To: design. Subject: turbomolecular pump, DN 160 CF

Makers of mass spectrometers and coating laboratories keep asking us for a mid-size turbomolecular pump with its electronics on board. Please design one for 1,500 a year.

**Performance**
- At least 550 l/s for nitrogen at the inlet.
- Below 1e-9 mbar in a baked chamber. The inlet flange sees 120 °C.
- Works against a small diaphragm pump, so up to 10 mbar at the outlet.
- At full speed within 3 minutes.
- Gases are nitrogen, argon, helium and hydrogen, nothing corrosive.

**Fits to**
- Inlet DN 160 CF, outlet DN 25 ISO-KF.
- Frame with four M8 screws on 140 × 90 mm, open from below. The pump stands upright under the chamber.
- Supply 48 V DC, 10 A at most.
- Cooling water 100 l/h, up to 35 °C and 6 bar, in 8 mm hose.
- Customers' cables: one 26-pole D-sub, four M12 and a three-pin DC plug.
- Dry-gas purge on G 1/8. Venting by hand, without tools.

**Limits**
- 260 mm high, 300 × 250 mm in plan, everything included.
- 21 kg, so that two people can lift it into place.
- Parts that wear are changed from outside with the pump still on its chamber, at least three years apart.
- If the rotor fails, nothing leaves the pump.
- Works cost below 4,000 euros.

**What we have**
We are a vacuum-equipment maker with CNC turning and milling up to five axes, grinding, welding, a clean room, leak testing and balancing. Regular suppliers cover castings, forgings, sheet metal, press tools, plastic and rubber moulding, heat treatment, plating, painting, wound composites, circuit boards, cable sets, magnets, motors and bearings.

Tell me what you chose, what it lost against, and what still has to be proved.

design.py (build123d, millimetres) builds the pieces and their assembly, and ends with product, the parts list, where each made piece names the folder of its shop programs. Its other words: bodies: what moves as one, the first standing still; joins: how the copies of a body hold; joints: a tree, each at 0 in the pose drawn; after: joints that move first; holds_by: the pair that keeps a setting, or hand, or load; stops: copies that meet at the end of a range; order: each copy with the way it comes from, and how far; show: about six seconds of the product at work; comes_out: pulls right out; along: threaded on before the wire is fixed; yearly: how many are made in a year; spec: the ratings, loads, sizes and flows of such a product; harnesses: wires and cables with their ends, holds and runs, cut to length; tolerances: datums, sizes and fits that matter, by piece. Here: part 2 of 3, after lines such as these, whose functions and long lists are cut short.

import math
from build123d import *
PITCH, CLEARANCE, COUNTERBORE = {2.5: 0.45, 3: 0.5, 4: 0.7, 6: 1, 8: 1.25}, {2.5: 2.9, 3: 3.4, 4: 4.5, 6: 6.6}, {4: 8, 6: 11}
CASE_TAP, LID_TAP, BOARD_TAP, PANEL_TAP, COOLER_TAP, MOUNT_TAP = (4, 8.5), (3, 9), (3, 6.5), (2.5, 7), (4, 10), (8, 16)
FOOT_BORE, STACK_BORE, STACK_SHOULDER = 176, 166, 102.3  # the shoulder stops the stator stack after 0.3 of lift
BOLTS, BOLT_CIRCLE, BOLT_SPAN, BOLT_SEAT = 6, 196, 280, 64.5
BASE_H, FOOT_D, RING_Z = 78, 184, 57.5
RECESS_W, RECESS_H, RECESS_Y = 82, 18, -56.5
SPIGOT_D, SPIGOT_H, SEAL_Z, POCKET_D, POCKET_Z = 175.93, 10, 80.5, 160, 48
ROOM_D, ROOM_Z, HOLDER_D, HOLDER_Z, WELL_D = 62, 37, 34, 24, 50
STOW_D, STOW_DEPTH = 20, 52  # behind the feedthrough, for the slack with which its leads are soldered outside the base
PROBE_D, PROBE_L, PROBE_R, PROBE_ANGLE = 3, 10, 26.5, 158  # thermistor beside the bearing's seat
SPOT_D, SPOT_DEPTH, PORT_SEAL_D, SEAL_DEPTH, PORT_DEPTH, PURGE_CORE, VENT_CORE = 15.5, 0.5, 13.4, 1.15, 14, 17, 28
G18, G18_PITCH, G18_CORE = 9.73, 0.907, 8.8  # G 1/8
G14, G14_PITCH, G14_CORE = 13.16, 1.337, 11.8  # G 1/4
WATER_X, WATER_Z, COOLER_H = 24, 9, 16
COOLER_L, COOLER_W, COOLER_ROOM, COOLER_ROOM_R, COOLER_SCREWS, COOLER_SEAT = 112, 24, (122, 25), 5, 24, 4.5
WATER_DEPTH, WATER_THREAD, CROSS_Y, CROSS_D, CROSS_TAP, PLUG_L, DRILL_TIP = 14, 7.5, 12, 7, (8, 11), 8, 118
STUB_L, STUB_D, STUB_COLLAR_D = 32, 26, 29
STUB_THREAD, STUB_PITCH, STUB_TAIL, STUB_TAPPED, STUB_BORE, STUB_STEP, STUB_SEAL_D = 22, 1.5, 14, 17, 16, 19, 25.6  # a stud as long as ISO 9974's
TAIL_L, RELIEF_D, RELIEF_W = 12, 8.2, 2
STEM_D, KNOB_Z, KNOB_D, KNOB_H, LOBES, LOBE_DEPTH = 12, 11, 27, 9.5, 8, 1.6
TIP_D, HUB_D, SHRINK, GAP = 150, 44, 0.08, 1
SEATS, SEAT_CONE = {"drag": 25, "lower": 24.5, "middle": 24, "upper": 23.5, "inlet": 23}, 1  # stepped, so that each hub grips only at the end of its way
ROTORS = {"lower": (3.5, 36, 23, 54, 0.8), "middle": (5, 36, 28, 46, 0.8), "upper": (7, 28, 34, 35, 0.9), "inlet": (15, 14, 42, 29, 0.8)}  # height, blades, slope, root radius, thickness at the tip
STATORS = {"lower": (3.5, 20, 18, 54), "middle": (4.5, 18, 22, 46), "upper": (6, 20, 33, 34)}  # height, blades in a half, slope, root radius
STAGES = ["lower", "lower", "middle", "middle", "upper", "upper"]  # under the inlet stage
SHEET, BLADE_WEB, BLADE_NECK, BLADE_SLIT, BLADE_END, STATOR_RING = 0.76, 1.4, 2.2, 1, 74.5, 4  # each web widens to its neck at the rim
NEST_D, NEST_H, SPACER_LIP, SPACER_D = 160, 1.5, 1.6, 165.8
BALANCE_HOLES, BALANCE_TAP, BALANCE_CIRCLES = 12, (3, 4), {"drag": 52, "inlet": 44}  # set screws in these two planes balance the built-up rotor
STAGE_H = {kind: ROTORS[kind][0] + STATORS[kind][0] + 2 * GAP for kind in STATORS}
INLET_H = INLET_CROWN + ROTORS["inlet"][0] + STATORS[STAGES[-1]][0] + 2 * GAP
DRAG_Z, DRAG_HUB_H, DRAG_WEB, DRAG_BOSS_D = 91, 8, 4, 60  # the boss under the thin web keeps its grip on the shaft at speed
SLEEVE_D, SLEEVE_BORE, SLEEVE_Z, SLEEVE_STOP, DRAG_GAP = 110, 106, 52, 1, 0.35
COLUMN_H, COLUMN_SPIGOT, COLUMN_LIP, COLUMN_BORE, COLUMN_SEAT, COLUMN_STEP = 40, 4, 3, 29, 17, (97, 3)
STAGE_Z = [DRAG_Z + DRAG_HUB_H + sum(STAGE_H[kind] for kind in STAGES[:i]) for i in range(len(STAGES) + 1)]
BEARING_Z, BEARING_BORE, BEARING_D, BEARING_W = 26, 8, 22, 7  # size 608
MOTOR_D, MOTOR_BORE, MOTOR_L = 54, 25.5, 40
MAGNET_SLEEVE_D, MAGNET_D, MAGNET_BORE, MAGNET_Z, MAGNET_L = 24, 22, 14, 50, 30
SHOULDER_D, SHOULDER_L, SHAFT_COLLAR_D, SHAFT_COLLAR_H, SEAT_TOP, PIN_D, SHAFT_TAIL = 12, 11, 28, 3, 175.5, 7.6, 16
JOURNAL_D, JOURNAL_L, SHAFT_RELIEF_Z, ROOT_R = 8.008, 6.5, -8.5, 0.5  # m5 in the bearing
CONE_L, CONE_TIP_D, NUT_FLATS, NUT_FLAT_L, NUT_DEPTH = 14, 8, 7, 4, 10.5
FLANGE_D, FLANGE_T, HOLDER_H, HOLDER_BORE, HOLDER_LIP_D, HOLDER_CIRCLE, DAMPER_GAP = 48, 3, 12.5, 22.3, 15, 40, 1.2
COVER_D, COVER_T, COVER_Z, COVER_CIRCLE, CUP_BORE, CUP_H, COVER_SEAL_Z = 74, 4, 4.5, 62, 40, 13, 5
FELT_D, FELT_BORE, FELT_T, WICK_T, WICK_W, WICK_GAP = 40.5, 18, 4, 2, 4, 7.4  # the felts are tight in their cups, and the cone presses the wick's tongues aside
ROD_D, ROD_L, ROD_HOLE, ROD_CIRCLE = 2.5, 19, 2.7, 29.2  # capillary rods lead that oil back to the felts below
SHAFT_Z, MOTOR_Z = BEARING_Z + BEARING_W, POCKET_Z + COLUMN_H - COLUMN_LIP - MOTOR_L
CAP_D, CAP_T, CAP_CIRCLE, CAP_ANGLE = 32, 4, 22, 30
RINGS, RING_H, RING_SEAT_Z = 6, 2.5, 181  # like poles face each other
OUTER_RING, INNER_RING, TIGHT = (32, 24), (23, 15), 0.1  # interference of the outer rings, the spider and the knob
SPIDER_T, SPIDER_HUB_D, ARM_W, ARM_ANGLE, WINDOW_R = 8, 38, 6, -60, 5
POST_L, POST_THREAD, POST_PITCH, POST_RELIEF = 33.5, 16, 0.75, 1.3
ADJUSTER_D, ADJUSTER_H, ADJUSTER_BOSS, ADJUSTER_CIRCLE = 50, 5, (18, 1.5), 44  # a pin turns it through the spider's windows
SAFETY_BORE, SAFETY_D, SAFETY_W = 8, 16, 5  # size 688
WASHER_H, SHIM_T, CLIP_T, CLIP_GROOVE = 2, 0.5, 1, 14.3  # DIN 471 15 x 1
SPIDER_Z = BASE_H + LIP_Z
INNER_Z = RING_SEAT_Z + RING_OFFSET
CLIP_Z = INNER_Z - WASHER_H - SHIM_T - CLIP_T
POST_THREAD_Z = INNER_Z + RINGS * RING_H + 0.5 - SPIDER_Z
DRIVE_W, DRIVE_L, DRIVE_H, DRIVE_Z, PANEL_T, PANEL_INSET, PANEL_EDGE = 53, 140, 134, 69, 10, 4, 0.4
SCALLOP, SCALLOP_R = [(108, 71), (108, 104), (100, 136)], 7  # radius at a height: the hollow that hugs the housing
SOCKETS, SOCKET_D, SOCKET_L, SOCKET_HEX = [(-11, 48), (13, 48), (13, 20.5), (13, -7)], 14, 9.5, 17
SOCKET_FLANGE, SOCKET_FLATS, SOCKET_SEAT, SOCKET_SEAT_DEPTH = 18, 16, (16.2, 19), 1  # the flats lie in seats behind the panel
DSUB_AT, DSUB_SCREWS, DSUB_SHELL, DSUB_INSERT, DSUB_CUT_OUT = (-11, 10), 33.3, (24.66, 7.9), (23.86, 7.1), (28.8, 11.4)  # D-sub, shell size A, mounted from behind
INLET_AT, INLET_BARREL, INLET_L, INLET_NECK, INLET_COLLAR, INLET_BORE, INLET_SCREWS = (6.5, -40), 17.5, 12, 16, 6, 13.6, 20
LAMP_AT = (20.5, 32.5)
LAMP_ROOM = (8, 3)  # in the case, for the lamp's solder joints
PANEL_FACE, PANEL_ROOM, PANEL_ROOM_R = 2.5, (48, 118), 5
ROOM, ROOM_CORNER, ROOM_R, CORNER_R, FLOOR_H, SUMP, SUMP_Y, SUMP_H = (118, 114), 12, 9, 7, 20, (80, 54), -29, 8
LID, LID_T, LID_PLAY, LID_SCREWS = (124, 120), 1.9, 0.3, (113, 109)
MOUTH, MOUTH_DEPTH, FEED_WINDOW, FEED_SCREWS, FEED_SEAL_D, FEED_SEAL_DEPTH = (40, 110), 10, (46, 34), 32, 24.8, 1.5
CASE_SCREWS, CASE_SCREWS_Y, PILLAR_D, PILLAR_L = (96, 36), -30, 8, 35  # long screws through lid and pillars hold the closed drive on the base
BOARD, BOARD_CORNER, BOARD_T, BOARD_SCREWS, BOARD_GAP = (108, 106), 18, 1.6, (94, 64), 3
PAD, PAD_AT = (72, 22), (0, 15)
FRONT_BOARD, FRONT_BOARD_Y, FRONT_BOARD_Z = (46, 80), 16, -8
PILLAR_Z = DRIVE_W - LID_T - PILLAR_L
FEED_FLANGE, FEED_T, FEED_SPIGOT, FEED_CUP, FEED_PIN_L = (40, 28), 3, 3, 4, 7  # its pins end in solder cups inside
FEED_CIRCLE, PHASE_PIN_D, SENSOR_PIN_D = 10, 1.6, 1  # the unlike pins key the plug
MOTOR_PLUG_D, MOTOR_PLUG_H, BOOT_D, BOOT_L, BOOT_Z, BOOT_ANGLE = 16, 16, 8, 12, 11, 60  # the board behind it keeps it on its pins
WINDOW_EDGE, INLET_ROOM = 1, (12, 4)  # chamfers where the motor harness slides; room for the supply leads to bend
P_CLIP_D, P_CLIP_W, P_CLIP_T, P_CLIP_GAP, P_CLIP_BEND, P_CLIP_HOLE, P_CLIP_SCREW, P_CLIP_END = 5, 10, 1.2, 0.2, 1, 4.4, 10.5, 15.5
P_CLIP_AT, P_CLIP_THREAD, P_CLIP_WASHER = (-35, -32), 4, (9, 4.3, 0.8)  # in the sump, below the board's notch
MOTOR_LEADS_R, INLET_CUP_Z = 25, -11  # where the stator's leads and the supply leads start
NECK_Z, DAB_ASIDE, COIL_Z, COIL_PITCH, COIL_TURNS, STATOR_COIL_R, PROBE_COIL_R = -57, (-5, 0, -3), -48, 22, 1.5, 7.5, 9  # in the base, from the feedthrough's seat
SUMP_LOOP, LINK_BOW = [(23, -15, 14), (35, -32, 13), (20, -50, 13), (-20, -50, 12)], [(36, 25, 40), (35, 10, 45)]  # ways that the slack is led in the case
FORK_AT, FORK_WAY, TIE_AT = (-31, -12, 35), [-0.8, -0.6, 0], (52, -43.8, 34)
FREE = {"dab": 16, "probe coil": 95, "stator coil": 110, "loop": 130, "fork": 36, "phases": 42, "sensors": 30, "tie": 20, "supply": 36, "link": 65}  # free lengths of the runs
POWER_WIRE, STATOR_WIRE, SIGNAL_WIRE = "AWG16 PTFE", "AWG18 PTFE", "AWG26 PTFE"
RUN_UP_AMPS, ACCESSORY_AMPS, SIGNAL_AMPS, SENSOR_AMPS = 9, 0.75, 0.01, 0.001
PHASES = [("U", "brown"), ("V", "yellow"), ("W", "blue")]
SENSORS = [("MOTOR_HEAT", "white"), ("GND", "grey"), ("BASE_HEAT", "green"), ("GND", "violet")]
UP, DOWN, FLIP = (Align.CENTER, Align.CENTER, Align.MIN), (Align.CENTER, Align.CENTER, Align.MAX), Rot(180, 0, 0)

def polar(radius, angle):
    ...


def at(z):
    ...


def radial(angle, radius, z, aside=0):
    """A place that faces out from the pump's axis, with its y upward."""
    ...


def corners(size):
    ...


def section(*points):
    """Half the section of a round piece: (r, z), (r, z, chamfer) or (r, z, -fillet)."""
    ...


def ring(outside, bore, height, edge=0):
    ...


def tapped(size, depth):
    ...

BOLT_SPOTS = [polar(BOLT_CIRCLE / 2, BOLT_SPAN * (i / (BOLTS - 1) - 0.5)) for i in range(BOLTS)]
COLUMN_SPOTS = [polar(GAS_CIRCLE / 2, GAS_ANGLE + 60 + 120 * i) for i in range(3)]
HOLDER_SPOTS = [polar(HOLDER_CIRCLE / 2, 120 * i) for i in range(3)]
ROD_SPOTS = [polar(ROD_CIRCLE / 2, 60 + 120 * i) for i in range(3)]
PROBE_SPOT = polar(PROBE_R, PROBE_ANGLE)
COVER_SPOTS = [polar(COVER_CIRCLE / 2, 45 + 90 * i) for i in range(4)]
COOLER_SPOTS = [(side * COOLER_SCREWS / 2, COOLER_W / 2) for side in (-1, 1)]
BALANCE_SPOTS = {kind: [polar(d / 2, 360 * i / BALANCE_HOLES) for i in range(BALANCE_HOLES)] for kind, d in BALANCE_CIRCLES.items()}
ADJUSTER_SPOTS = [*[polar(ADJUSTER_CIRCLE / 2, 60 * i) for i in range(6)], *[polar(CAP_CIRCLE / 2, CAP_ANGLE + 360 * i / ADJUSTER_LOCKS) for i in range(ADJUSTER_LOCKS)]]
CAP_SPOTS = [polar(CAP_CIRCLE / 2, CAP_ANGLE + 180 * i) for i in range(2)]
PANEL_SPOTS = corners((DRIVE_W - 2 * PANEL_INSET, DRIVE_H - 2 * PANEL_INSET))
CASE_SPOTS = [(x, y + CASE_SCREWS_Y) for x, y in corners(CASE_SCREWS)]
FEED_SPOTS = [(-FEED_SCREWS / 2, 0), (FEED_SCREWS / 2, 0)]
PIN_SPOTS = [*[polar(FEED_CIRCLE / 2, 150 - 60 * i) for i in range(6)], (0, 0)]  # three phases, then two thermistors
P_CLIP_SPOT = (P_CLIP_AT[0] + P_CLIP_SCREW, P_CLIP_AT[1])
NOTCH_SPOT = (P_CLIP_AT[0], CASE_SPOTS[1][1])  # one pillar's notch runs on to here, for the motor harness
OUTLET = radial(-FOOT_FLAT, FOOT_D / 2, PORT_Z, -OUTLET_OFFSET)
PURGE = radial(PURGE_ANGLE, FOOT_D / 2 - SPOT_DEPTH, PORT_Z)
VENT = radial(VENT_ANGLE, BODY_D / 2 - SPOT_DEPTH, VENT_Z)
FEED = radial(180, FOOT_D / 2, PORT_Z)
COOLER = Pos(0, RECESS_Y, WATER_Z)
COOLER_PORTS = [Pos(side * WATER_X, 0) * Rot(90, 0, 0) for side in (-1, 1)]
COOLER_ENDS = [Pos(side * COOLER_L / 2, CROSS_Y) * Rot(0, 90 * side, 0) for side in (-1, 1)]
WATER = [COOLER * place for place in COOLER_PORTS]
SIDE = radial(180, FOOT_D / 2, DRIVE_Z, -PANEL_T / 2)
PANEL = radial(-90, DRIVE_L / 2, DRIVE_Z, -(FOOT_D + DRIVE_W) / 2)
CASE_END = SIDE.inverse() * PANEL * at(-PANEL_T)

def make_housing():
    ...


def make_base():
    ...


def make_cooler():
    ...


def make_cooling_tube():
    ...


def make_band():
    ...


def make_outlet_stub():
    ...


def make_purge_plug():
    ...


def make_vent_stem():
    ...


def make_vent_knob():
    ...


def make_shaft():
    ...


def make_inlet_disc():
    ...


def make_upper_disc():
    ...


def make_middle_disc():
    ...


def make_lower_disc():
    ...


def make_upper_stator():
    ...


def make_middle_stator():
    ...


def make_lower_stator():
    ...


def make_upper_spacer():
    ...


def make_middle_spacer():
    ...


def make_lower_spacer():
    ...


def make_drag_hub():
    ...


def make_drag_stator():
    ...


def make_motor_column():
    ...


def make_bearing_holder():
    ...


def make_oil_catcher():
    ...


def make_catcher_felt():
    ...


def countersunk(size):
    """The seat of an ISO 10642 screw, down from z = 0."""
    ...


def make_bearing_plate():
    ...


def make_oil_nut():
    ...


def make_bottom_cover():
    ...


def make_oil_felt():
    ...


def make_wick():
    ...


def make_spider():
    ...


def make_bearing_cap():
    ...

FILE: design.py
def make_adjusting_nut():
    boss, step = ADJUSTER_BOSS[0] / 2, ADJUSTER_BOSS[1]
    with BuildPart() as nut:
        revolve(section((POST_THREAD / 2, 0), (boss, 0), (boss, step), (ADJUSTER_D / 2, step, 0.3), (ADJUSTER_D / 2, ADJUSTER_H), (POST_THREAD / 2, ADJUSTER_H)), Axis.Z)
        with Locations(*[(*spot, ADJUSTER_H) for spot in ADJUSTER_SPOTS]):
            Hole(CLEARANCE[3] / 2, ADJUSTER_H)
    return nut.part


def octagon(size, corner, radius=0):
    with BuildSketch() as outline:
        Rectangle(*size)
        chamfer(outline.vertices(), corner)
        if radius:
            fillet(outline.vertices(), radius)
    return outline.sketch


def make_drive_case():
    with BuildPart() as case:
        Box(DRIVE_L - PANEL_T, DRIVE_H, DRIVE_W, align=UP)
        with BuildSketch(Plane(SIDE.inverse() * Location(Plane.XZ))) as hollow:
            Polygon((0, SCALLOP[0][1]), *SCALLOP, (0, SCALLOP[-1][1]), align=None)
            for spot in SCALLOP[:2]:
                fillet(hollow.vertices().sort_by_distance(spot)[0], SCALLOP_R)
        revolve(axis=Axis(SIDE.inverse()), mode=Mode.SUBTRACT)
        with BuildSketch(Plane.XY.offset(DRIVE_W)):
            RectangleRounded(*LID, CORNER_R)
        extrude(amount=-LID_T, mode=Mode.SUBTRACT)
        extrude(Pos(0, 0, FLOOR_H) * octagon(ROOM, ROOM_CORNER, ROOM_R), DRIVE_W, mode=Mode.SUBTRACT)
        with BuildSketch(Plane((0, SUMP_Y, SUMP_H))):
            RectangleRounded(*SUMP, ROOM_R)
        extrude(amount=FLOOR_H, mode=Mode.SUBTRACT)
        with BuildSketch(Plane(SIDE.inverse() * FEED)):
            RectangleRounded(*FEED_WINDOW, ROOM_R)
        extrude(amount=SUMP_H, mode=Mode.SUBTRACT)
        chamfer(case.edges(Select.LAST).filter_by(Plane.XY), WINDOW_EDGE)
        with Locations((*P_CLIP_SPOT, SUMP_H)):
            Hole(P_CLIP_THREAD / 2, SUMP_H)
        with BuildSketch(Plane(CASE_END)):
            RectangleRounded(*MOUTH, CORNER_R)
        extrude(amount=-MOUTH_DEPTH, mode=Mode.SUBTRACT)
        with Locations(CASE_END * Pos(*INLET_AT, -MOUTH_DEPTH) * Pos(*INLET_PINS[0])):
            Cylinder(INLET_ROOM[0] / 2, INLET_ROOM[1], align=DOWN, mode=Mode.SUBTRACT)
        with Locations(CASE_END * Pos(*LAMP_AT)):
            Cylinder(LAMP_ROOM[0] / 2, LAMP_ROOM[1], align=DOWN, mode=Mode.SUBTRACT)
        with Locations(*[(*spot, FLOOR_H) for spot in CASE_SPOTS]):
            CounterBoreHole(CLEARANCE[4] / 2, PILLAR_D / 2 + 0.1, FLOOR_H - PILLAR_Z, FLOOR_H)
        for face, spots, tap in ((at(DRIVE_W - LID_T), corners(LID_SCREWS), LID_TAP), (at(FLOOR_H), corners(BOARD_SCREWS), BOARD_TAP), (CASE_END, PANEL_SPOTS, PANEL_TAP)):
            with Locations(*[face * Pos(*spot) for spot in spots]):
                add(tapped(*tap), mode=Mode.SUBTRACT)
    return case.part


def dsub_outline(length, width):
    radius = 0.3 * width
    with BuildSketch() as outline:
        Trapezoid(length + 2 * radius * (1 / math.tan(math.radians(40)) - 1), width, 80, rotation=90)
        fillet(outline.vertices(), radius)
    return outline.sketch


DSUB_SPOTS = [(DSUB_AT[0], DSUB_AT[1] + side * DSUB_SCREWS / 2) for side in (-1, 1)]
INLET_SPOTS = [(INLET_AT[0] + x, INLET_AT[1] + y) for x, y in corners((INLET_SCREWS, INLET_SCREWS))]
PANEL_HOLES = {"sockets": (SOCKETS, SOCKET_D + 0.5), "power inlet": ([INLET_AT], INLET_BARREL + 0.5), "lamp and jack screws": ([LAMP_AT, *DSUB_SPOTS], 3.2), "inlet screws": (INLET_SPOTS, CLEARANCE[3])}


def make_drive_panel():
    with BuildPart() as panel:
        Box(DRIVE_W, DRIVE_H, PANEL_T, align=DOWN)
        chamfer(panel.faces().sort_by(Axis.Z)[-1].edges(), PANEL_EDGE)
        with BuildSketch(Plane.XY.offset(-PANEL_FACE)):
            RectangleRounded(*PANEL_ROOM, PANEL_ROOM_R)
        extrude(amount=-PANEL_T, mode=Mode.SUBTRACT)
        with BuildSketch(Plane.XY.offset(-PANEL_FACE)), Locations(*SOCKETS):
            RectangleRounded(*SOCKET_SEAT, 3)
        extrude(amount=SOCKET_SEAT_DEPTH, mode=Mode.SUBTRACT)
        for spots, d in PANEL_HOLES.values():
            with Locations(*spots):
                Hole(d / 2, PANEL_FACE)
        extrude(Pos(*DSUB_AT) * dsub_outline(*DSUB_CUT_OUT), -PANEL_FACE, mode=Mode.SUBTRACT)
        with Locations(*PANEL_SPOTS):
            add(countersunk(2.5), mode=Mode.SUBTRACT)
    return panel.part


def make_drive_lid():
    with BuildPart() as lid:
        with BuildSketch():
            RectangleRounded(LID[0] - 2 * LID_PLAY, LID[1] - 2 * LID_PLAY, CORNER_R)
            with Locations(*corners(LID_SCREWS)):
                Circle(CLEARANCE[3] / 2, mode=Mode.SUBTRACT)
            with Locations(*CASE_SPOTS):
                Circle(CLEARANCE[4] / 2, mode=Mode.SUBTRACT)
        extrude(amount=LID_T)
    return lid.part


def make_drive_board():
    with BuildPart() as board:
        with BuildSketch():
            add(octagon(BOARD, BOARD_CORNER))
            with Locations(*corners(BOARD_SCREWS)):
                Circle(1.6, mode=Mode.SUBTRACT)
            for x, y in (NOTCH_SPOT, CASE_SPOTS[3]):
                SlotCenterPoint((math.copysign(BOARD[0] / 2, x), y), (x, y), PILLAR_D + 2, mode=Mode.SUBTRACT)
        extrude(amount=BOARD_T)
    return board.part


def make_socket_board():
    with BuildPart() as board:
        with BuildSketch():
            with Locations((0, FRONT_BOARD_Y)):
                RectangleRounded(*FRONT_BOARD, PANEL_ROOM_R)
        extrude(amount=BOARD_T)
    return board.part


# Bought parts


def screw(d, length, head_d, head_h, key, kind="cap"):
    heads = {"cap": [(d / 2, 0), (head_d / 2, 0), (head_d / 2, head_h, d / 10)], "button": [(d / 2, 0), (head_d / 2, 0), (head_d / 2, head_h, 0.7 * head_h)], "sunk": [(d / 2, (d - head_d) / 2), (head_d / 2, 0)]}
    with BuildPart() as part:
        revolve(section((0, -length), (d / 2, -length, d / 10), *heads[kind], (0, head_h)), Axis.Z)
        with BuildSketch(Plane.XY.offset(head_h)):
            RegularPolygon(key / 2, 6, major_radius=False)
        extrude(amount=-0.45 * d, mode=Mode.SUBTRACT)
    return part.part


def o_ring(bore, cord):
    return Torus((bore + cord) / 2, cord / 2)


def wave_spring(outside, bore, thickness, height, waves):
    rise = (height - thickness) / 2
    rims = [Edge.make_spline([(*polar(d / 2, 45 * i / waves), rise + rise * math.cos(i * math.pi / 4)) for i in range(8 * waves)], periodic=True) for d in (bore, outside)]
    return extrude(Face.make_surface_from_curves(*rims), thickness, dir=(0, 0, 1))


def make_magnet_spring():
    turn = wave_spring(22, 15.2, 0.4, WASHER_H / 3, 4)
    return Part([Pos(0, 0, i * WASHER_H / 3) * Rot(0, 0, 45 * i) * turn for i in range(3)])


def hexagon(flats, bore, height):
    with BuildPart() as part:
        with BuildSketch():
            RegularPolygon(flats / 2, 6, major_radius=False)
            Circle(bore / 2, mode=Mode.SUBTRACT)
        extrude(amount=height)
    return part.part


def make_circlip():
    with BuildPart() as clip:
        with BuildSketch():
            with Locations((0, 0.4)):
                Circle(CLIP_GROOVE / 2 + 1.8)
            with Locations((0, -8.2)):
                SlotOverall(10, 3.8)
            Circle(CLIP_GROOVE / 2, mode=Mode.SUBTRACT)
            Rectangle(3.3, 12, align=(Align.CENTER, Align.MAX), mode=Mode.SUBTRACT)
        extrude(amount=CLIP_T)
    return clip.part


def make_water_fitting():
    with BuildPart() as body:
        revolve(section((3, -6), (G18 / 2, -6, 0.5), (G18 / 2, 0), (6.9, 0), (6.9, 18.5, 0.6), (5, 18.5), (5, 15.5), (5.6, 15.5), (5.6, 12.5), (4.1, 12.5), (4.1, 2.5), (3, 2.5)), Axis.Z)
        add(hexagon(14, 9, 5))
    return body.part


def make_fitting_collar():
    with BuildPart() as collar:
        revolve(section((4.1, 14), (5.5, 14), (5.5, 15.5), (5, 15.5), (5, 19.6), (6.5, 19.6), (6.5, 21, 0.3), (4.1, 21)), Axis.Z)
    return collar.part


def headless(d, length, key, bore=0):
    with BuildPart() as part:
        revolve(section((bore / 2, -length), (d / 2, -length, d / 10), (d / 2, 0), (bore / 2, 0)), Axis.Z)
        with BuildSketch():
            RegularPolygon(key / 2, 6, major_radius=False)
        extrude(amount=-length / 2, mode=Mode.SUBTRACT)
    return part.part


def make_feedthrough():
    with BuildPart() as body:
        with BuildSketch():
            SlotOverall(*FEED_FLANGE)
            with Locations(*FEED_SPOTS):
                Circle(CLEARANCE[3] / 2, mode=Mode.SUBTRACT)
        extrude(amount=FEED_T)
        Cylinder(STOW_D / 2 - 0.1, FEED_SPIGOT, align=DOWN)
        chamfer(body.edges().sort_by(Axis.Z)[0], 0.5)
        add(make_feedthrough_pins(), mode=Mode.SUBTRACT)
    return body.part


def make_feedthrough_pins():
    with BuildPart() as pins:
        with BuildSketch(Plane.XY.offset(-FEED_SPIGOT - FEED_CUP)):
            with Locations(*PIN_SPOTS[:len(PHASES)]):
                Circle(PHASE_PIN_D / 2)
            with Locations(*PIN_SPOTS[len(PHASES):]):
                Circle(SENSOR_PIN_D / 2)
        extrude(amount=FEED_CUP + FEED_SPIGOT + FEED_T + FEED_PIN_L)
    return pins.part


BOOT = radial(BOOT_ANGLE, BOOT_L, FEED_T + BOOT_Z)


def make_motor_plug():
    with BuildPart() as plug:
        with Locations((0, 0, FEED_T)):
            Cylinder(MOTOR_PLUG_D / 2, MOTOR_PLUG_H, align=UP)
        with Locations(BOOT):
            Cylinder(BOOT_D / 2, BOOT_L, align=DOWN)
        add(make_feedthrough_pins(), mode=Mode.SUBTRACT)
    return plug.part


def make_p_clip():
    loop, bend = (P_CLIP_D + P_CLIP_T) / 2, P_CLIP_BEND + P_CLIP_T / 2
    axis, leg = P_CLIP_D / 2 + P_CLIP_T, 1.5 * P_CLIP_T + P_CLIP_GAP
    fall = math.degrees(math.asin((axis - leg - bend) / (loop + bend)))
    knee = polar(loop + bend, fall)[0]
    with BuildPart() as band:
        with BuildLine(Plane.XZ) as path:
            Line((P_CLIP_END, P_CLIP_T / 2), (0, P_CLIP_T / 2))
            CenterArc((0, axis), loop, -90, -270 - fall)
            CenterArc((knee, leg + bend), bend, 180 - fall, 90 + fall)
            Line((knee, leg), (P_CLIP_END, leg))
        with BuildSketch(Plane.YZ.offset(P_CLIP_END)):
            Rectangle(P_CLIP_W, P_CLIP_T, align=(Align.CENTER, Align.MIN))
        sweep(path=path.line)
        with Locations((P_CLIP_SCREW, 0)):
            Hole(P_CLIP_HOLE / 2)
        fillet(band.edges().filter_by(Axis.Z).group_by(Axis.X)[-1], 0.4 * P_CLIP_W)
    return band.part


SOCKET_BACK = FRONT_BOARD_Z + PANEL_FACE
SOCKET_PINS = [*[polar(2.5, 135 - 90 * i) for i in range(4)], (0, 0)]  # M12, A-coded (IEC 61076-2-101): 1 to 4 round the circle, the key between 1 and 2
DSUB_PINS = [(1.98 * (1 - row), 2.29 * (i + first)) for row, (count, first) in enumerate(((9, -3.75), (9, -4.25), (8, -3.75))) for i in range(count)]  # HD-26: 1 to 9, 10 to 18, 19 to 26
INLET_PINS = [polar(3.5, 90 + 120 * i) for i in range(3)]


def make_socket_shell():
    front, flange = PANEL_FACE + SOCKET_L, SOCKET_FLANGE / 2
    with BuildPart() as shell:
        revolve(section((6, SOCKET_BACK), (flange, SOCKET_BACK), (flange, SOCKET_SEAT_DEPTH), (SOCKET_D / 2, SOCKET_SEAT_DEPTH), (SOCKET_D / 2, front, 0.4), (6, front)), Axis.Z)
        Box(SOCKET_FLATS, 2 * SOCKET_FLANGE, 2 * front, mode=Mode.INTERSECT)
    return shell.part


def make_socket_insert():
    front = PANEL_FACE + SOCKET_L - 0.5
    with BuildPart() as insert:
        revolve(section((0, SOCKET_BACK), (6, SOCKET_BACK), (6, front - 8.5), (4.2, front - 8.5), (4.2, front), (0, front)), Axis.Z)
        with Locations(*[(*spot, front) for spot in SOCKET_PINS]):
            Hole(0.6, 8)
        with Locations((0, 4.2, front)):
            Hole(0.8, 8)
    return insert.part


def make_dsub_shell():
    with BuildPart() as shell:
        with BuildSketch():
            RectangleRounded(12.5, 39.1, 1)
            with Locations((0, -DSUB_SCREWS / 2), (0, DSUB_SCREWS / 2)):
                Circle(1.5, mode=Mode.SUBTRACT)
        extrude(amount=-3)
        extrude(dsub_outline(*DSUB_SHELL), 6)
        extrude(dsub_outline(*DSUB_INSERT), 6, both=True, mode=Mode.SUBTRACT)
    return shell.part


def make_dsub_insert():
    with BuildPart() as insert:
        extrude(Pos(0, 0, SOCKET_BACK) * dsub_outline(*DSUB_INSERT), 6 - SOCKET_BACK)
        with Locations(*[(*spot, 6) for spot in DSUB_PINS]):
            Hole(0.5, 5)
    return insert.part


def make_jack_screw():
    with BuildPart() as jack:
        add(hexagon(4.75, 2.8, 3.5))
        Cylinder(1.5, PANEL_FACE + 3, align=DOWN)
    return jack.part


def make_inlet_shell():
    front, barrel = PANEL_FACE + INLET_L, INLET_BARREL / 2
    with BuildPart() as shell:
        with BuildSketch():
            RectangleRounded(INLET_SCREWS + 6, INLET_SCREWS + 6, 3)
            with Locations(*corners((INLET_SCREWS, INLET_SCREWS))):
                Circle(1.5, mode=Mode.SUBTRACT)
        extrude(amount=-3)
        revolve(section((0, -7), (barrel, -7), (barrel, PANEL_FACE), (INLET_NECK / 2, PANEL_FACE), (INLET_NECK / 2, front - INLET_COLLAR), (barrel, front - INLET_COLLAR), (barrel, front, 0.5), (0, front)), Axis.Z)
        Hole(INLET_BORE / 2, front)
        with Locations((0, -INLET_BORE / 2, front)):
            Cylinder(0.8, INLET_COLLAR, align=DOWN)
    return shell.part


def make_inlet_insert():
    with BuildPart() as insert:
        Cylinder(INLET_BORE / 2, 14)
        add(make_inlet_pins(), mode=Mode.SUBTRACT)
    return insert.part


def make_inlet_pins():
    with BuildPart() as pins:
        with Locations(*[(*spot, INLET_CUP_Z) for spot in INLET_PINS]):
            Cylinder(0.8, 24, align=UP)
    return pins.part


def make_lamp():
    with BuildPart() as lamp:
        revolve(section((0, 0), (1.9, 0), (1.9, 1), (1.5, 1), (1.5, 5, 0.8), (0, 5)), Axis.Z)
        with Locations((0, -1.27), (0, 1.27)):
            Box(0.5, 0.5, 4, align=DOWN)
    return lamp.part


STATOR_STAGES = list(zip([*STAGES, STAGES[-1]], STAGE_Z))
SPACER_STAGES = list(zip([*STAGES, STAGES[0]], STAGE_Z))
SPRING_Z = STAGE_Z[-1] + GAP + STAGE_H[STAGES[0]] - NEST_H
PLATE_Z = HOLDER_Z - FLANGE_T
BALANCE_PLACES = [place * Pos(*spot) for kind, place in (("drag", at(DRAG_Z) * FLIP), ("inlet", at(STAGE_Z[-1] + INLET_H))) for spot in BALANCE_SPOTS[kind][::BALANCE_HOLES // 2]]
BEHIND = PANEL * Pos(0, 0, -PANEL_FACE)
MAIN_BOARD = SIDE * Pos(0, 0, FLOOR_H + BOARD_GAP)
FRONT = PANEL * Pos(0, 0, FRONT_BOARD_Z - BOARD_T)
P_CLIP = SIDE * Pos(*P_CLIP_AT, SUMP_H)
P_CLIP_LEGS = P_CLIP * Pos(P_CLIP_SCREW, 0, 2 * P_CLIP_T + P_CLIP_GAP)


def copies(piece, places):
    return [place * piece for place in places]


def stator_places(kind):
    return [at(z + GAP) * Rot(0, 0, 90 * i + turn) for i, (stage, z) in enumerate(STATOR_STAGES) if stage == kind for turn in (0, 180)]


if __name__ == "__main__":
    sunk, button, port_seal, end_damper = screw(3, 12, 6.72, 0, 2, "sunk"), screw(3, 10, 5.7, 1.65, 2, "button"), o_ring(10, 1.5), o_ring(19, 1.5)
    assembly = Compound(children=[
        at(0) * make_base(),  # Base-1
        at(BASE_H) * make_housing(),  # Housing-1
        at(SEAL_Z + 2) * o_ring(171, 3),  # Housing seal-1
        *copies(screw(6, 25, 10, 6, 5), [Pos(*spot, BOLT_SEAT) * FLIP for spot in BOLT_SPOTS]),  # Housing screw
        at(RING_Z) * make_band(),  # Band-1
        OUTLET * make_outlet_stub(),  # Outlet stub-1
        OUTLET * at(-SEAL_DEPTH / 2) * o_ring(22, 1.5),  # Outlet seal-1
        PURGE * Rot(0, 0, 15) * make_purge_plug(),  # Purge plug-1
        VENT * make_vent_stem(),  # Vent stem-1
        VENT * at(KNOB_Z) * Rot(0, 0, 180 / LOBES) * make_vent_knob(),  # Vent knob-1
        *copies(port_seal, [place * at(-SEAL_DEPTH / 2) for place in (PURGE, VENT)]),  # Port seal
        *copies(make_water_fitting(), WATER),  # Water fitting
        *copies(make_fitting_collar(), WATER),  # Fitting collar
        COOLER * make_cooler(),  # Cooler-1
        at(WATER_Z) * make_cooling_tube(),  # Cooling tube-1
        *copies(headless(CROSS_TAP[0], PLUG_L, 4), [COOLER * place for place in COOLER_ENDS]),  # Water plug
        *copies(screw(4, 20, 7, 4, 3), [COOLER * Pos(*spot, RECESS_H - WATER_Z - COOLER_H + COOLER_SEAT) * FLIP for spot in COOLER_SPOTS]),  # Cooler screw
        at(SHAFT_Z) * make_shaft(),  # Shaft-1
        at(DRAG_Z) * make_drag_hub(),  # Drag hub-1
        at(SLEEVE_Z) * ring(SLEEVE_D, SLEEVE_BORE, STAGE_Z[0] - SLEEVE_STOP - SLEEVE_Z, 0.3),  # Drag sleeve-1
        *copies(make_lower_disc(), map(at, STAGE_Z[0:2])),  # Lower disc
        *copies(make_middle_disc(), map(at, STAGE_Z[2:4])),  # Middle disc
        *copies(make_upper_disc(), map(at, STAGE_Z[4:6])),  # Upper disc
        at(STAGE_Z[6]) * make_inlet_disc(),  # Inlet disc-1
        *copies(ring(*OUTER_RING, RING_H, 0.2), [at(RING_SEAT_Z + i * RING_H) for i in range(RINGS)]),  # Outer magnet
        *copies(headless(3, 3, 1.5, 0.6), BALANCE_PLACES),  # Balance screw
        at(MAGNET_Z) * ring(MAGNET_D, MAGNET_BORE, MAGNET_L, 0.6),  # Motor magnet-1
        at(MAGNET_Z) * ring(MAGNET_SLEEVE_D, MAGNET_D, MAGNET_L),  # Magnet sleeve-1
        at(BEARING_Z) * ring(12.5, BEARING_BORE, BEARING_W, 0.3),  # Bearing inner ring-1
        at(BEARING_Z) * ring(BEARING_D, 12.6, BEARING_W, 0.3),  # Bearing outer ring-1
        at(BEARING_Z) * make_oil_nut(),  # Oil nut-1
        at(HOLDER_Z) * make_bearing_holder(),  # Bearing holder-1
        at(BEARING_Z + BEARING_W / 2) * o_ring(BEARING_D, 2),  # Radial damper-1
        *copies(end_damper, [at(SHAFT_Z + DAMPER_GAP / 2), at(BEARING_Z - DAMPER_GAP / 2)]),  # Axial damper
        at(PLATE_Z) * make_bearing_plate(),  # Bearing plate-1
        *copies(sunk, [Pos(*spot, PLATE_Z - FLANGE_T) * FLIP for spot in HOLDER_SPOTS]),  # Holder screw
        at(COVER_Z) * make_bottom_cover(),  # Bottom cover-1
        at(COVER_Z + COVER_SEAL_Z + 1.325) * o_ring(47, 2),  # Cover seal-1
        *copies(make_oil_felt(), [at(COVER_Z + z) for z in (0, FELT_T, 2 * FELT_T + WICK_T)]),  # Oil felt
        at(HOLDER_Z + HOLDER_H) * make_catcher_felt(),  # Catcher felt-1
        at(HOLDER_Z + HOLDER_H + FELT_T) * make_oil_catcher(),  # Oil catcher-1
        *copies(Cylinder(ROD_D / 2, ROD_L, align=UP), [Pos(*spot, PLATE_Z - FLANGE_T) for spot in ROD_SPOTS]),  # Capillary rod
        at(COVER_Z + 2 * FELT_T) * make_wick(),  # Wick-1
        *copies(sunk, [Pos(*spot, COVER_Z - COVER_T) * FLIP for spot in COVER_SPOTS]),  # Cover screw
        at(POCKET_Z) * make_motor_column(),  # Motor column-1
        at(MOTOR_Z) * ring(MOTOR_D - 0.06, MOTOR_BORE, MOTOR_L, 0.6),  # Motor stator-1
        Pos(*PROBE_SPOT, ROOM_Z) * Cylinder(PROBE_D / 2, PROBE_L, align=DOWN),  # Bearing thermistor-1
        *copies(screw(4, 25, 7, 4, 3), [Pos(*spot, POCKET_Z + COLUMN_SEAT) for spot in COLUMN_SPOTS]),  # Column screw
        at(BASE_H + SPIGOT_H) * make_drag_stator(),  # Drag stator-1
        *copies(make_lower_stator(), stator_places("lower")),  # Lower stator
        *copies(make_middle_stator(), stator_places("middle")),  # Middle stator
        *copies(make_upper_stator(), stator_places("upper")),  # Upper stator
        *copies(make_lower_spacer(), [at(z + GAP + SHEET) for kind, z in SPACER_STAGES if kind == "lower"]),  # Lower spacer
        *copies(make_middle_spacer(), [at(z + GAP + SHEET) for z in STAGE_Z[2:4]]),  # Middle spacer
        *copies(make_upper_spacer(), [at(z + GAP + SHEET) for z in STAGE_Z[4:6]]),  # Upper spacer
        at(SPRING_Z) * wave_spring(STACK_BORE - 1, NEST_D + 0.8, 0.6, BASE_H + STACK_SHOULDER - SPRING_Z, 9),  # Stack spring-1
        at(SPIDER_Z) * make_spider(),  # Spider-1
        at(INNER_Z + RINGS * RING_H) * make_adjusting_nut(),  # Adjusting nut-1
        *copies(ring(*INNER_RING, RING_H, 0.2), [at(INNER_Z + i * RING_H) for i in range(RINGS)]),  # Inner magnet
        at(INNER_Z - WASHER_H) * make_magnet_spring(),  # Magnet spring-1
        at(CLIP_Z + CLIP_T) * ring(21, 15, SHIM_T),  # Shim-1
        at(CLIP_Z) * make_circlip(),  # Circlip-1
        at(SPIDER_Z - SAFETY_W) * ring(SAFETY_D, SAFETY_BORE, SAFETY_W, 0.3),  # Safety bearing-1
        at(SPIDER_Z) * make_bearing_cap(),  # Bearing cap-1
        *copies(screw(3, 16, 6.72, 0, 2, "sunk"), [Pos(*spot, SPIDER_Z + CAP_T) for spot in CAP_SPOTS]),  # Cap screw
        FEED * at(-FEED_SEAL_DEPTH / 2) * o_ring(STOW_D, 2),  # Feedthrough seal-1
        FEED * make_feedthrough(),  # Feedthrough-1

        FEED * make_feedthrough_pins(),  # Feedthrough pins-1
        *copies(button, [FEED * Pos(*spot, FEED_T) for spot in FEED_SPOTS]),  # Feedthrough screw
        SIDE * make_drive_case(),  # Drive case-1
        FEED * make_motor_plug(),  # Motor plug-1
        P_CLIP * make_p_clip(),  # Harness clip-1
        P_CLIP_LEGS * ring(*P_CLIP_WASHER),  # Clip washer-1
        P_CLIP_LEGS * at(P_CLIP_WASHER[2]) * screw(4, 10, 7, 4, 3),  # Clip screw-1
        *copies(ring(PILLAR_D, 4.3, PILLAR_L), [SIDE * Pos(*spot, PILLAR_Z) for spot in CASE_SPOTS]),  # Case pillar
        *copies(screw(4, 60, 7, 4, 3), [SIDE * Pos(*spot, DRIVE_W) for spot in CASE_SPOTS]),  # Case screw
        SIDE * Pos(*PAD_AT, FLOOR_H) * Box(*PAD, BOARD_GAP, align=UP),  # Thermal pad-1
        *copies(ring(6, 3.2, BOARD_GAP), [SIDE * Pos(*spot, FLOOR_H) for spot in corners(BOARD_SCREWS)]),  # Board spacer
        MAIN_BOARD * make_drive_board(),  # Drive board-1
        *copies(button, [MAIN_BOARD * Pos(*spot, BOARD_T) for spot in corners(BOARD_SCREWS)]),  # Board screw
        SIDE * at(DRIVE_W - LID_T) * make_drive_lid(),  # Drive lid-1
        *copies(button, [SIDE * Pos(*spot, DRIVE_W) for spot in corners(LID_SCREWS)]),  # Lid screw
        PANEL * make_drive_panel(),  # Drive panel-1
        *copies(screw(2.5, 16, 5.6, 0, 1.5, "sunk"), [PANEL * Pos(*spot) for spot in PANEL_SPOTS]),  # Panel screw
        FRONT * make_socket_board(),  # Socket board-1
        *copies(make_socket_shell(), [BEHIND * Pos(*spot) for spot in SOCKETS]),  # Socket shell
        *copies(make_socket_insert(), [BEHIND * Pos(*spot) for spot in SOCKETS]),  # Socket insert
        *copies(hexagon(SOCKET_HEX, SOCKET_D, 2.5), [PANEL * Pos(*spot) for spot in SOCKETS]),  # Socket nut
        BEHIND * Pos(*DSUB_AT) * make_dsub_shell(),  # Remote shell-1
        BEHIND * Pos(*DSUB_AT) * make_dsub_insert(),  # Remote insert-1
        *copies(make_jack_screw(), [PANEL * Pos(*spot) for spot in DSUB_SPOTS]),  # Jack screw
        BEHIND * Pos(*INLET_AT) * make_inlet_shell(),  # Power shell-1
        BEHIND * Pos(*INLET_AT) * make_inlet_insert(),  # Power insert-1
        BEHIND * Pos(*INLET_AT) * make_inlet_pins(),  # Power pins-1
        *copies(screw(3, 6, 5.5, 3, 2.5), [PANEL * Pos(*spot) for spot in INLET_SPOTS]),  # Power screw
        FRONT * Pos(*LAMP_AT, BOARD_T + 4) * make_lamp(),  # Status lamp-1
    ])


def made(name, material, finish, **more):
    return {name: {"folder": name.lower().replace(" ", "_"), "material": material, "finish": finish, **more}}


def bought(name, sold_as, material, finish, **more):
    return {name: {"bought": sold_as, "material": material, "finish": finish, **more}}


def thread(male, d, pitch, start, end, spot=(0, 0)):
    return {"male": male, "d": d, "pitch": pitch, "from": [*spot, start], "to": [*spot, end]}


def bore_thread(place, d, pitch, depth):
    return {"male": False, "d": d, "pitch": pitch, "from": point(place), "to": point(place, 0, 0, -depth)}


def point(place, *spot):
    return [round(v, 3) for v in (place * Pos(*spot or (0, 0, 0))).position]


def way(place):
    return [round(v, 5) for v in place.z_axis.direction]


def names(piece, count):
    return [f"{piece}-{i + 1}" for i in range(count)]


def put(what, source=None, travel=40, **more):
    return {"put": [what] if isinstance(what, str) else what, **({"from": source, "travel": travel} if source else {}), **more}


def shrunk(kind, *more):
    """Tolerances of a piece on its seat of the shaft."""
    bore = [SEATS[kind] / 2, 0, 3]
    return {"datums": [[HUB_D / 2 - 2, 0, 0], bore], "features": [{"at": bore, "size": "H6"}, *more]}


def wires(nets, start, end, size, amps, first=(1, 1)):
    """One wire a net, on pins that count up from first at the two ends."""
    return [[net, f"{start}.{first[0] + i}", f"{end}.{first[1] + i}", f"{size} {colour}", amps] for i, (net, colour) in enumerate(nets)]


def pinned(copy, by, place, spots, out, first=1):
    """An end whose wires each have their own spot."""
    middle = [sum(values) / len(spots) for values in zip(*spots)]
    return {"on": copy, "by": by, "at": point(place, *middle), "out": out, "pins": {str(i): point(place, *spot) for i, spot in enumerate(spots, first)}}


def led(place, *spots):
    return [point(place, *spot) for spot in spots]


def coil(radius, start):
    """Slack in the base, wound up by turning the feedthrough as it goes in."""
    return led(FEED, *[(*polar(radius, start + 90 * i), COIL_Z + COIL_PITCH * i / 4) for i in range(round(4 * COIL_TURNS) + 1)])


ALLOY, ROTOR_ALLOY, STAINLESS, STEEL, FKM = "aluminium 6061-T6", "aluminium 7075-T6", "stainless steel 304L", "stainless steel", "rubber FKM"
ABOVE, BELOW, LEFT, RIGHT, BEFORE, AFTER = [0, 0, 1], [0, 0, -1], [-1, 0, 0], [1, 0, 0], [0, -1, 0], [0, 1, 0]
DISCS = [*names("Lower disc", 2), *names("Middle disc", 2), *names("Upper disc", 2), "Inlet disc-1"]
HALVES = [*names("Lower stator", 4), *names("Middle stator", 4), *names("Upper stator", 6)]
SPACERS = [*names("Lower spacer", 2), *names("Middle spacer", 2), *names("Upper spacer", 2), "Lower spacer-3"]
M12, DSUB, POWER = "M12 socket, A-coded, 5 pins, board mount, 60 V, 4 A", "D-sub socket, 26 poles, board mount, 60 V, 2 A", "flanged DC inlet, 3 pins, 125 V, 15 A"
BEARING, FITTING = "hybrid ceramic ball bearing 608, 8 x 22 x 7, oiled, 70000 rpm", "push-in fitting G1/8, 8 mm tube, straight, 10 bar"
MOTOR, FEEDTHROUGH = "frameless brushless motor, 2 poles, sleeved magnet, 10k thermistor in the winding, 48 V, 400 W, 49200 rpm", "sealed motor feedthrough, 3 x 15 A, 250 V, and 4 signal pins"
CUPS, NECK = FEED * at(-FEED_SPIGOT - FEED_CUP), FEED * at(NECK_Z)
BOOT_SPOTS = [*[polar(1.2, 120 * i) for i in range(3)], *[polar(2, between + side) for between in (60, 180) for side in (-13, 13)]]  # the thin pairs lie between the phases
PORT_THREAD = [thread(True, G18, G18_PITCH, -TAIL_L, -RELIEF_W)]

product = {
    "name": "turbomolecular pump DN 160 CF",
    "yearly": 1500,
    "pieces": {
        **made("Housing", STAINLESS, STEEL),
        **made("Base", ALLOY, "aluminium", threads=[bore_thread(OUTLET, STUB_THREAD, STUB_PITCH, STUB_TAPPED), *[bore_thread(place, G18, G18_PITCH, PORT_DEPTH) for place in (PURGE, VENT)]]),
        **made("Band", "polyester film", "#b5283f plastic", flexible=True),
        **made("Outlet stub", STAINLESS, STEEL, threads=[thread(True, STUB_THREAD, STUB_PITCH, -STUB_TAIL, -3.15), thread(False, G14, G14_PITCH, STUB_STEP, STUB_L)]),
        **made("Purge plug", STAINLESS, STEEL, threads=PORT_THREAD),
        **made("Vent stem", STAINLESS, STEEL, threads=PORT_THREAD),
        **made("Vent knob", "PA6", "black plastic"),
        **made("Shaft", "stainless steel 420", STEEL, threads=[thread(True, 6, 1, -SHAFT_TAIL, SHAFT_RELIEF_Z)]),
        **{name: piece for kind in ROTORS for name, piece in made(f"{kind.title()} disc", ROTOR_ALLOY, "aluminium").items()},
        **{name: piece for kind in STATORS for name, piece in made(f"{kind.title()} stator", "aluminium 5052-H32", "aluminium").items()},
        **{name: piece for kind in STATORS for name, piece in made(f"{kind.title()} spacer", ALLOY, "aluminium").items()},
        **made("Drag hub", ROTOR_ALLOY, "aluminium"),
        **made("Drag stator", ALLOY, "aluminium"),
        **made("Motor column", ALLOY, "aluminium"),
        **made("Oil nut", STAINLESS, STEEL, threads=[thread(False, 6, 1, -NUT_DEPTH, 0)]),
        **made("Bearing holder", ALLOY, "aluminium"),
        **made("Bearing plate", ALLOY, "aluminium"),
        **made("Bottom cover", ALLOY, "aluminium"),
        **made("Oil felt", "felt", "#e3d48a felt"),  # soaked in pump oil, which isn't drawn
        **made("Catcher felt", "felt", "#e3d48a felt"),
        **made("Wick", "felt", "#e3d48a felt"),
        **made("Spider", ALLOY, "aluminium", threads=[thread(True, POST_THREAD, POST_PITCH, POST_THREAD_Z, -SPIDER_T - POST_RELIEF)]),
        **made("Adjusting nut", STAINLESS, STEEL, threads=[thread(False, POST_THREAD, POST_PITCH, 0, ADJUSTER_H)]),
        **made("Bearing cap", ALLOY, "aluminium"),
        **made("Drive case", ALLOY, "#aeb1b5 anodised aluminium"),
        **made("Drive panel", ALLOY, "#aab7bd paint"),
        **made("Drive lid", "aluminium 5052-H32", "#aeb1b5 anodised aluminium"),
        **made("Drive board", "FR4", "green"),  # its controller still needs a program
        **made("Socket board", "FR4", "green"),
        **made("Oil catcher", ALLOY, "aluminium"),
        **made("Cooler", "brass C360", "brass", threads=[*[bore_thread(place, G18, G18_PITCH, WATER_THREAD) for place in COOLER_PORTS], *[bore_thread(place, CROSS_TAP[0], 1, CROSS_TAP[1]) for place in COOLER_ENDS]]),
        **made("Cooling tube", "copper", "copper"),
        **bought("Motor stator", MOTOR, "laminated steel and copper, potted", "copper", grams=390),
        **bought("Motor magnet", MOTOR, "magnet SmCo", STEEL, grams=56),
        **bought("Magnet sleeve", MOTOR, "carbon fibre in epoxy", "black plastic", grams=3.4),  # wound on under tension: it keeps the magnet in compression
        **bought("Bearing thermistor", "NTC thermistor 10k in a stainless sleeve 3 x 10, PTFE leads", "stainless steel 304", STEEL, grams=0.5),
        **bought("Balance screw", "vented set screw M3 x 3, stainless, hexagon socket 1.5", "stainless steel 304", STEEL, grams=0.13, threads=[thread(True, 3, 0.5, -3, 0)]),  # number and places as the rotor needs
        **bought("Capillary rod", "porous wick rod 2.5 x 19, sintered", "UHMW-PE", "white plastic", grams=0.06),
        **bought("Drag sleeve", "filament-wound carbon-fibre tube 110 x 106 H6, ground, cut to 46", "carbon fibre in epoxy", "black plastic", grams=48),
        **bought("Outer magnet", "ring magnet 32 js6 x 24 x 2.5, magnetised along, samarium-cobalt, 1.1 T", "magnet SmCo", "dark grey steel", grams=7.4),
        **bought("Inner magnet", "ring magnet 23 x 15 x 2.5, magnetised along, samarium-cobalt, 1.1 T", "magnet SmCo", "dark grey steel", grams=5),
        **bought("Bearing inner ring", BEARING, "stainless steel 440C", STEEL, grams=3),
        **bought("Bearing outer ring", BEARING, "stainless steel 440C", STEEL, grams=7),
        **bought("Safety bearing", "dry ceramic ball bearing 688, 8 x 16 x 5", "stainless steel 440C", STEEL, grams=3.5),
        **bought("Stack spring", "wave spring 165 x 160.8 x 0.6, 9 waves, free 3.8, 110 N at 1.8", "stainless spring steel 301", STEEL, grams=5, flexible=True),
        **bought("Magnet spring", "crest-to-crest wave spring 22 x 15.2 x 0.4, 3 turns, free 3, 125 N at 2", "stainless spring steel 301", STEEL, grams=1.9, flexible=True),
        **bought("Shim", "shim ring 15 x 21 x 0.5, stainless, DIN 988", "stainless steel 304", STEEL, grams=0.7),
        **bought("Circlip", "shaft circlip DIN 471 15 x 1, groove 14.3 x 1.1", "stainless spring steel 301", STEEL, grams=0.7, flexible=True),
        **{name: {"bought": f"ORING {size}", "material": FKM, "finish": "black rubber"} for name, size in (
            ("Housing seal", "171x3"), ("Outlet seal", "22x1.5"), ("Port seal", "10x1.5"), ("Cover seal", "47x2"), ("Feedthrough seal", "20x2"), ("Radial damper", "22x2"), ("Axial damper", "19x1.5"))},
        **{name: {"bought": size, "material": "stainless steel 304", "finish": STEEL} for name, size in (
            ("Housing screw", "ISO4762 M6x25"), ("Column screw", "ISO4762 M4x25"), ("Cooler screw", "ISO4762 M4x20"), ("Case screw", "ISO4762 M4x60"), ("Panel screw", "ISO10642 M2.5x16"), ("Power screw", "ISO4762 M3x6"),
            ("Cap screw", "ISO10642 M3x16"), ("Clip screw", "ISO4762 M4x10"), ("Clip washer", "ISO7089 M4"),
            *[(f"{use} screw", "ISO10642 M3x12") for use in ("Holder", "Cover")], *[(f"{use} screw", "ISO7380 M3x10") for use in ("Feedthrough", "Board", "Lid")])},
        **bought("Water fitting", FITTING, "brass", "nickel", grams=16, threads=[thread(True, G18, G18_PITCH, -6, 0)]),
        **bought("Fitting collar", FITTING, "acetal (POM)", "#6d747b plastic", grams=0.4),
        **bought("Water plug", "taper screw plug DIN906 M8x1, brass, hexagon socket 4", "brass", "brass", grams=2.8, threads=[{**thread(True, CROSS_TAP[0], 1, -PLUG_L, 0), "taper": "1:16"}]),  # set with thread sealant
        **bought("Feedthrough", FEEDTHROUGH, "PEEK", "#b9a88a plastic", grams=5),
        **bought("Feedthrough pins", FEEDTHROUGH, "copper, gold plated", "gold", grams=1.4),
        **bought("Motor plug", "angled plug for the motor feedthrough, 7 ways, keyed, moulded on its leads", "PBT-GF30", "black plastic", grams=7),
        **bought("Harness clip", "nylon P-clip 5 mm, 10 wide, M4, black", "PA6", "black plastic", grams=0.6, flexible=True),
        **bought("Case pillar", "aluminium round spacer M4 x 35, plain, outside 8", "aluminium", "aluminium", grams=3.4),
        **bought("Thermal pad", "self-adhesive thermal pad 72 x 22 x 3.5, 3 W/mK", "silicone", "#8fa3c0 rubber", grams=14),  # drawn as squeezed
        **bought("Board spacer", "aluminium round spacer M3 x 3, plain, outside 6", "aluminium", "aluminium", grams=0.2),
        **bought("Socket shell", M12, "brass, nickel plated", "nickel", grams=9, threads=[thread(True, SOCKET_D, 1, SOCKET_SEAT_DEPTH, PANEL_FACE + SOCKET_L), thread(False, 12, 1, 3, PANEL_FACE + SOCKET_L)]),
        **bought("Socket insert", M12, "PA6", "black plastic", grams=2.5),
        **bought("Socket nut", "panel nut M14x1, 17 across flats", "brass, nickel plated", "nickel", grams=2, threads=[thread(False, SOCKET_D, 1, 0, 2.5)]),
        **bought("Remote shell", DSUB, "steel, nickel plated", "nickel", grams=6, threads=[thread(False, 3, 0.5, -3, 0, (0, side * DSUB_SCREWS / 2)) for side in (-1, 1)]),
        **bought("Remote insert", DSUB, "PBT-GF30", "black plastic", grams=4),
        **bought("Jack screw", "D-sub jack screw 4-40, M3 stud", "brass, nickel plated", "nickel", grams=0.7, threads=[thread(True, 3, 0.5, -PANEL_FACE - 3, 0)]),
        **bought("Power shell", POWER, "brass, nickel plated", "nickel", grams=26, threads=[thread(False, 3, 0.5, -3, 0, spot) for spot in corners((INLET_SCREWS, INLET_SCREWS))]),
        **bought("Power insert", POWER, "PBT-GF30", "black plastic", grams=3),
        **bought("Power pins", POWER, "brass, gold plated", "gold", grams=1.2),  # the third is spare: 48 V needs no earth
        "Status lamp": {"bought": "LED 3", "finish": "green"},
    },
    "bodies": {
        "frame": ["Base-1"],
        "rotor": ["Shaft-1", "Drag hub-1", "Drag sleeve-1", *DISCS, *names("Outer magnet", RINGS), *names("Balance screw", 4), "Motor magnet-1", "Magnet sleeve-1", "Bearing inner ring-1", "Oil nut-1"],
        "vent": ["Vent stem-1", "Vent knob-1"],
    },
    "joins": [
        *[[copy, "Shaft-1", "press"] for copy in ("Drag hub-1", *DISCS)],  # the stack, at 150 C for minutes, takes the shaft from liquid nitrogen in one stroke
        *[[copy, "Inlet disc-1", "press"] for copy in names("Outer magnet", RINGS)],  # clamped on a mandrel and chilled likewise, they drop into the disc in the same heat
        ["Drag sleeve-1", "Drag hub-1", "press"], ["Drag sleeve-1", "Drag hub-1", "glue"],  # slid on the chilled hub, with an epoxy that cures cold
        ["Spider-1", "Housing-1", "press"],  # chilled and shrunk in
        ["Bearing inner ring-1", "Shaft-1", "press"], ["Oil catcher-1", "Bearing holder-1", "press"], ["Vent knob-1", "Vent stem-1", "press"], ["Circlip-1", "Spider-1", "snap"],
        ["Motor magnet-1", "Shaft-1", "glue"], ["Motor stator-1", "Motor column-1", "glue"], ["Bearing thermistor-1", "Base-1", "glue"],  # vacuum epoxy
        ["Cooling tube-1", "Cooler-1", "solder"], ["Cooling tube-1", "Base-1", "glue"],  # bedded in heat-conducting epoxy
        ["Motor plug-1", "Feedthrough pins-1", "press"],  # its contacts grip the pins
        ["Band-1", "Base-1", "glue"], ["Thermal pad-1", "Drive case-1", "glue"],  # self-adhesive
        *[[copy, "Socket board-1", "solder"] for copy in (*names("Socket insert", 4), "Remote insert-1", "Status lamp-1")],
        ["Power insert-1", "Power shell-1", "press"], ["Power pins-1", "Power insert-1", "press"], ["Magnet sleeve-1", "Motor magnet-1", "press"],  # as sold
    ],
    "joints": [
        {"name": "rotor", "type": "hinge", "on": "frame", "moves": "rotor", "at": [0, 0, BEARING_Z], "axis": ABOVE},  # its top floats in the magnet rings
        {"name": "vent", "type": "screw", "on": "frame", "moves": "vent", "at": point(VENT), "axis": way(VENT), "pitch": G18_PITCH, "range": [0, 4800], "comes_out": True,
         "holds_by": ["Vent stem-1", "Port seal-2"]},
    ],
    "stops": [{"joint": "vent", "at": 0, "between": ["Vent stem-1", "Base-1"]}],
    "harnesses": [
        {"name": "Thermistor leads", "after": "Bearing thermistor-1",  # the feedthrough is soldered outside the base, with a PTFE sleeve on each cup
         "ends": {"probe": {"on": "Bearing thermistor-1", "by": "lead", "at": [*PROBE_SPOT, ROOM_Z], "out": ABOVE, "row": RIGHT, "pitch": 1},
                  "feed": pinned("Feedthrough pins-1", "solder", CUPS, PIN_SPOTS[5:], RIGHT, 6)},
         "holds": {"dab": {"by": "glue", "on": "Base-1", "at": point(NECK, *DAB_ASIDE), "along": LEFT}},  # vacuum epoxy keeps them off the shaft
         "runs": [["probe", FREE["dab"], "dab", FREE["probe coil"], *coil(PROBE_COIL_R, 180), "feed"]],
         "wires": wires(SENSORS[2:], "probe", "feed", SIGNAL_WIRE, SENSOR_AMPS, (1, 6))},
        {"name": "Stator leads", "after": "@column",
         "ends": {"stator": {"on": "Motor stator-1", "by": "lead", "at": [-MOTOR_LEADS_R, 0, MOTOR_Z], "out": BELOW, "row": BEFORE, "pitch": 1.8},
                  "feed": pinned("Feedthrough pins-1", "solder", CUPS, PIN_SPOTS[:5], RIGHT)},
         "runs": [{"via": ["stator", FREE["stator coil"], point(NECK), *coil(STATOR_COIL_R, 0), "feed"], "cover": "white braid"}],  # PTFE, open to the vacuum
         "wires": [*wires(PHASES, "stator", "feed", STATOR_WIRE, RUN_UP_AMPS), *wires(SENSORS[:2], "stator", "feed", SIGNAL_WIRE, SENSOR_AMPS, (4, 4))]},
        {"name": "Motor harness", "after": "Drive case-1",  # its loop lets the plug out of the window, to be pushed on before the closed drive is set down
         "ends": {"plug": pinned("Motor plug-1", "mould", FEED * BOOT, BOOT_SPOTS, way(FEED * BOOT)),
                  "phases": {"board": "Drive board-1", "ref": "J2", "after": "Board screw-4"},
                  "sensors": {"board": "Drive board-1", "ref": "J4", "after": "Board screw-4"}},
         "holds": {"clip": {"by": "Harness clip-1", "at": point(P_CLIP, 0, 0, P_CLIP_D / 2 + P_CLIP_T), "along": ABOVE},
                   "fork": {"at": point(SIDE, *FORK_AT), "along": FORK_WAY}},
         "runs": [{"via": ["plug", FREE["loop"], *led(SIDE, *SUMP_LOOP), "clip", FREE["fork"], point(MAIN_BOARD, *NOTCH_SPOT), "fork"], "cover": "braid"},
                  ["fork", FREE["phases"], "phases"], ["fork", FREE["sensors"], "sensors"]],
         "wires": [*wires(PHASES, "plug", "phases", POWER_WIRE, RUN_UP_AMPS), *wires(SENSORS, "plug", "sensors", SIGNAL_WIRE, SENSOR_AMPS, (4, 1))]},
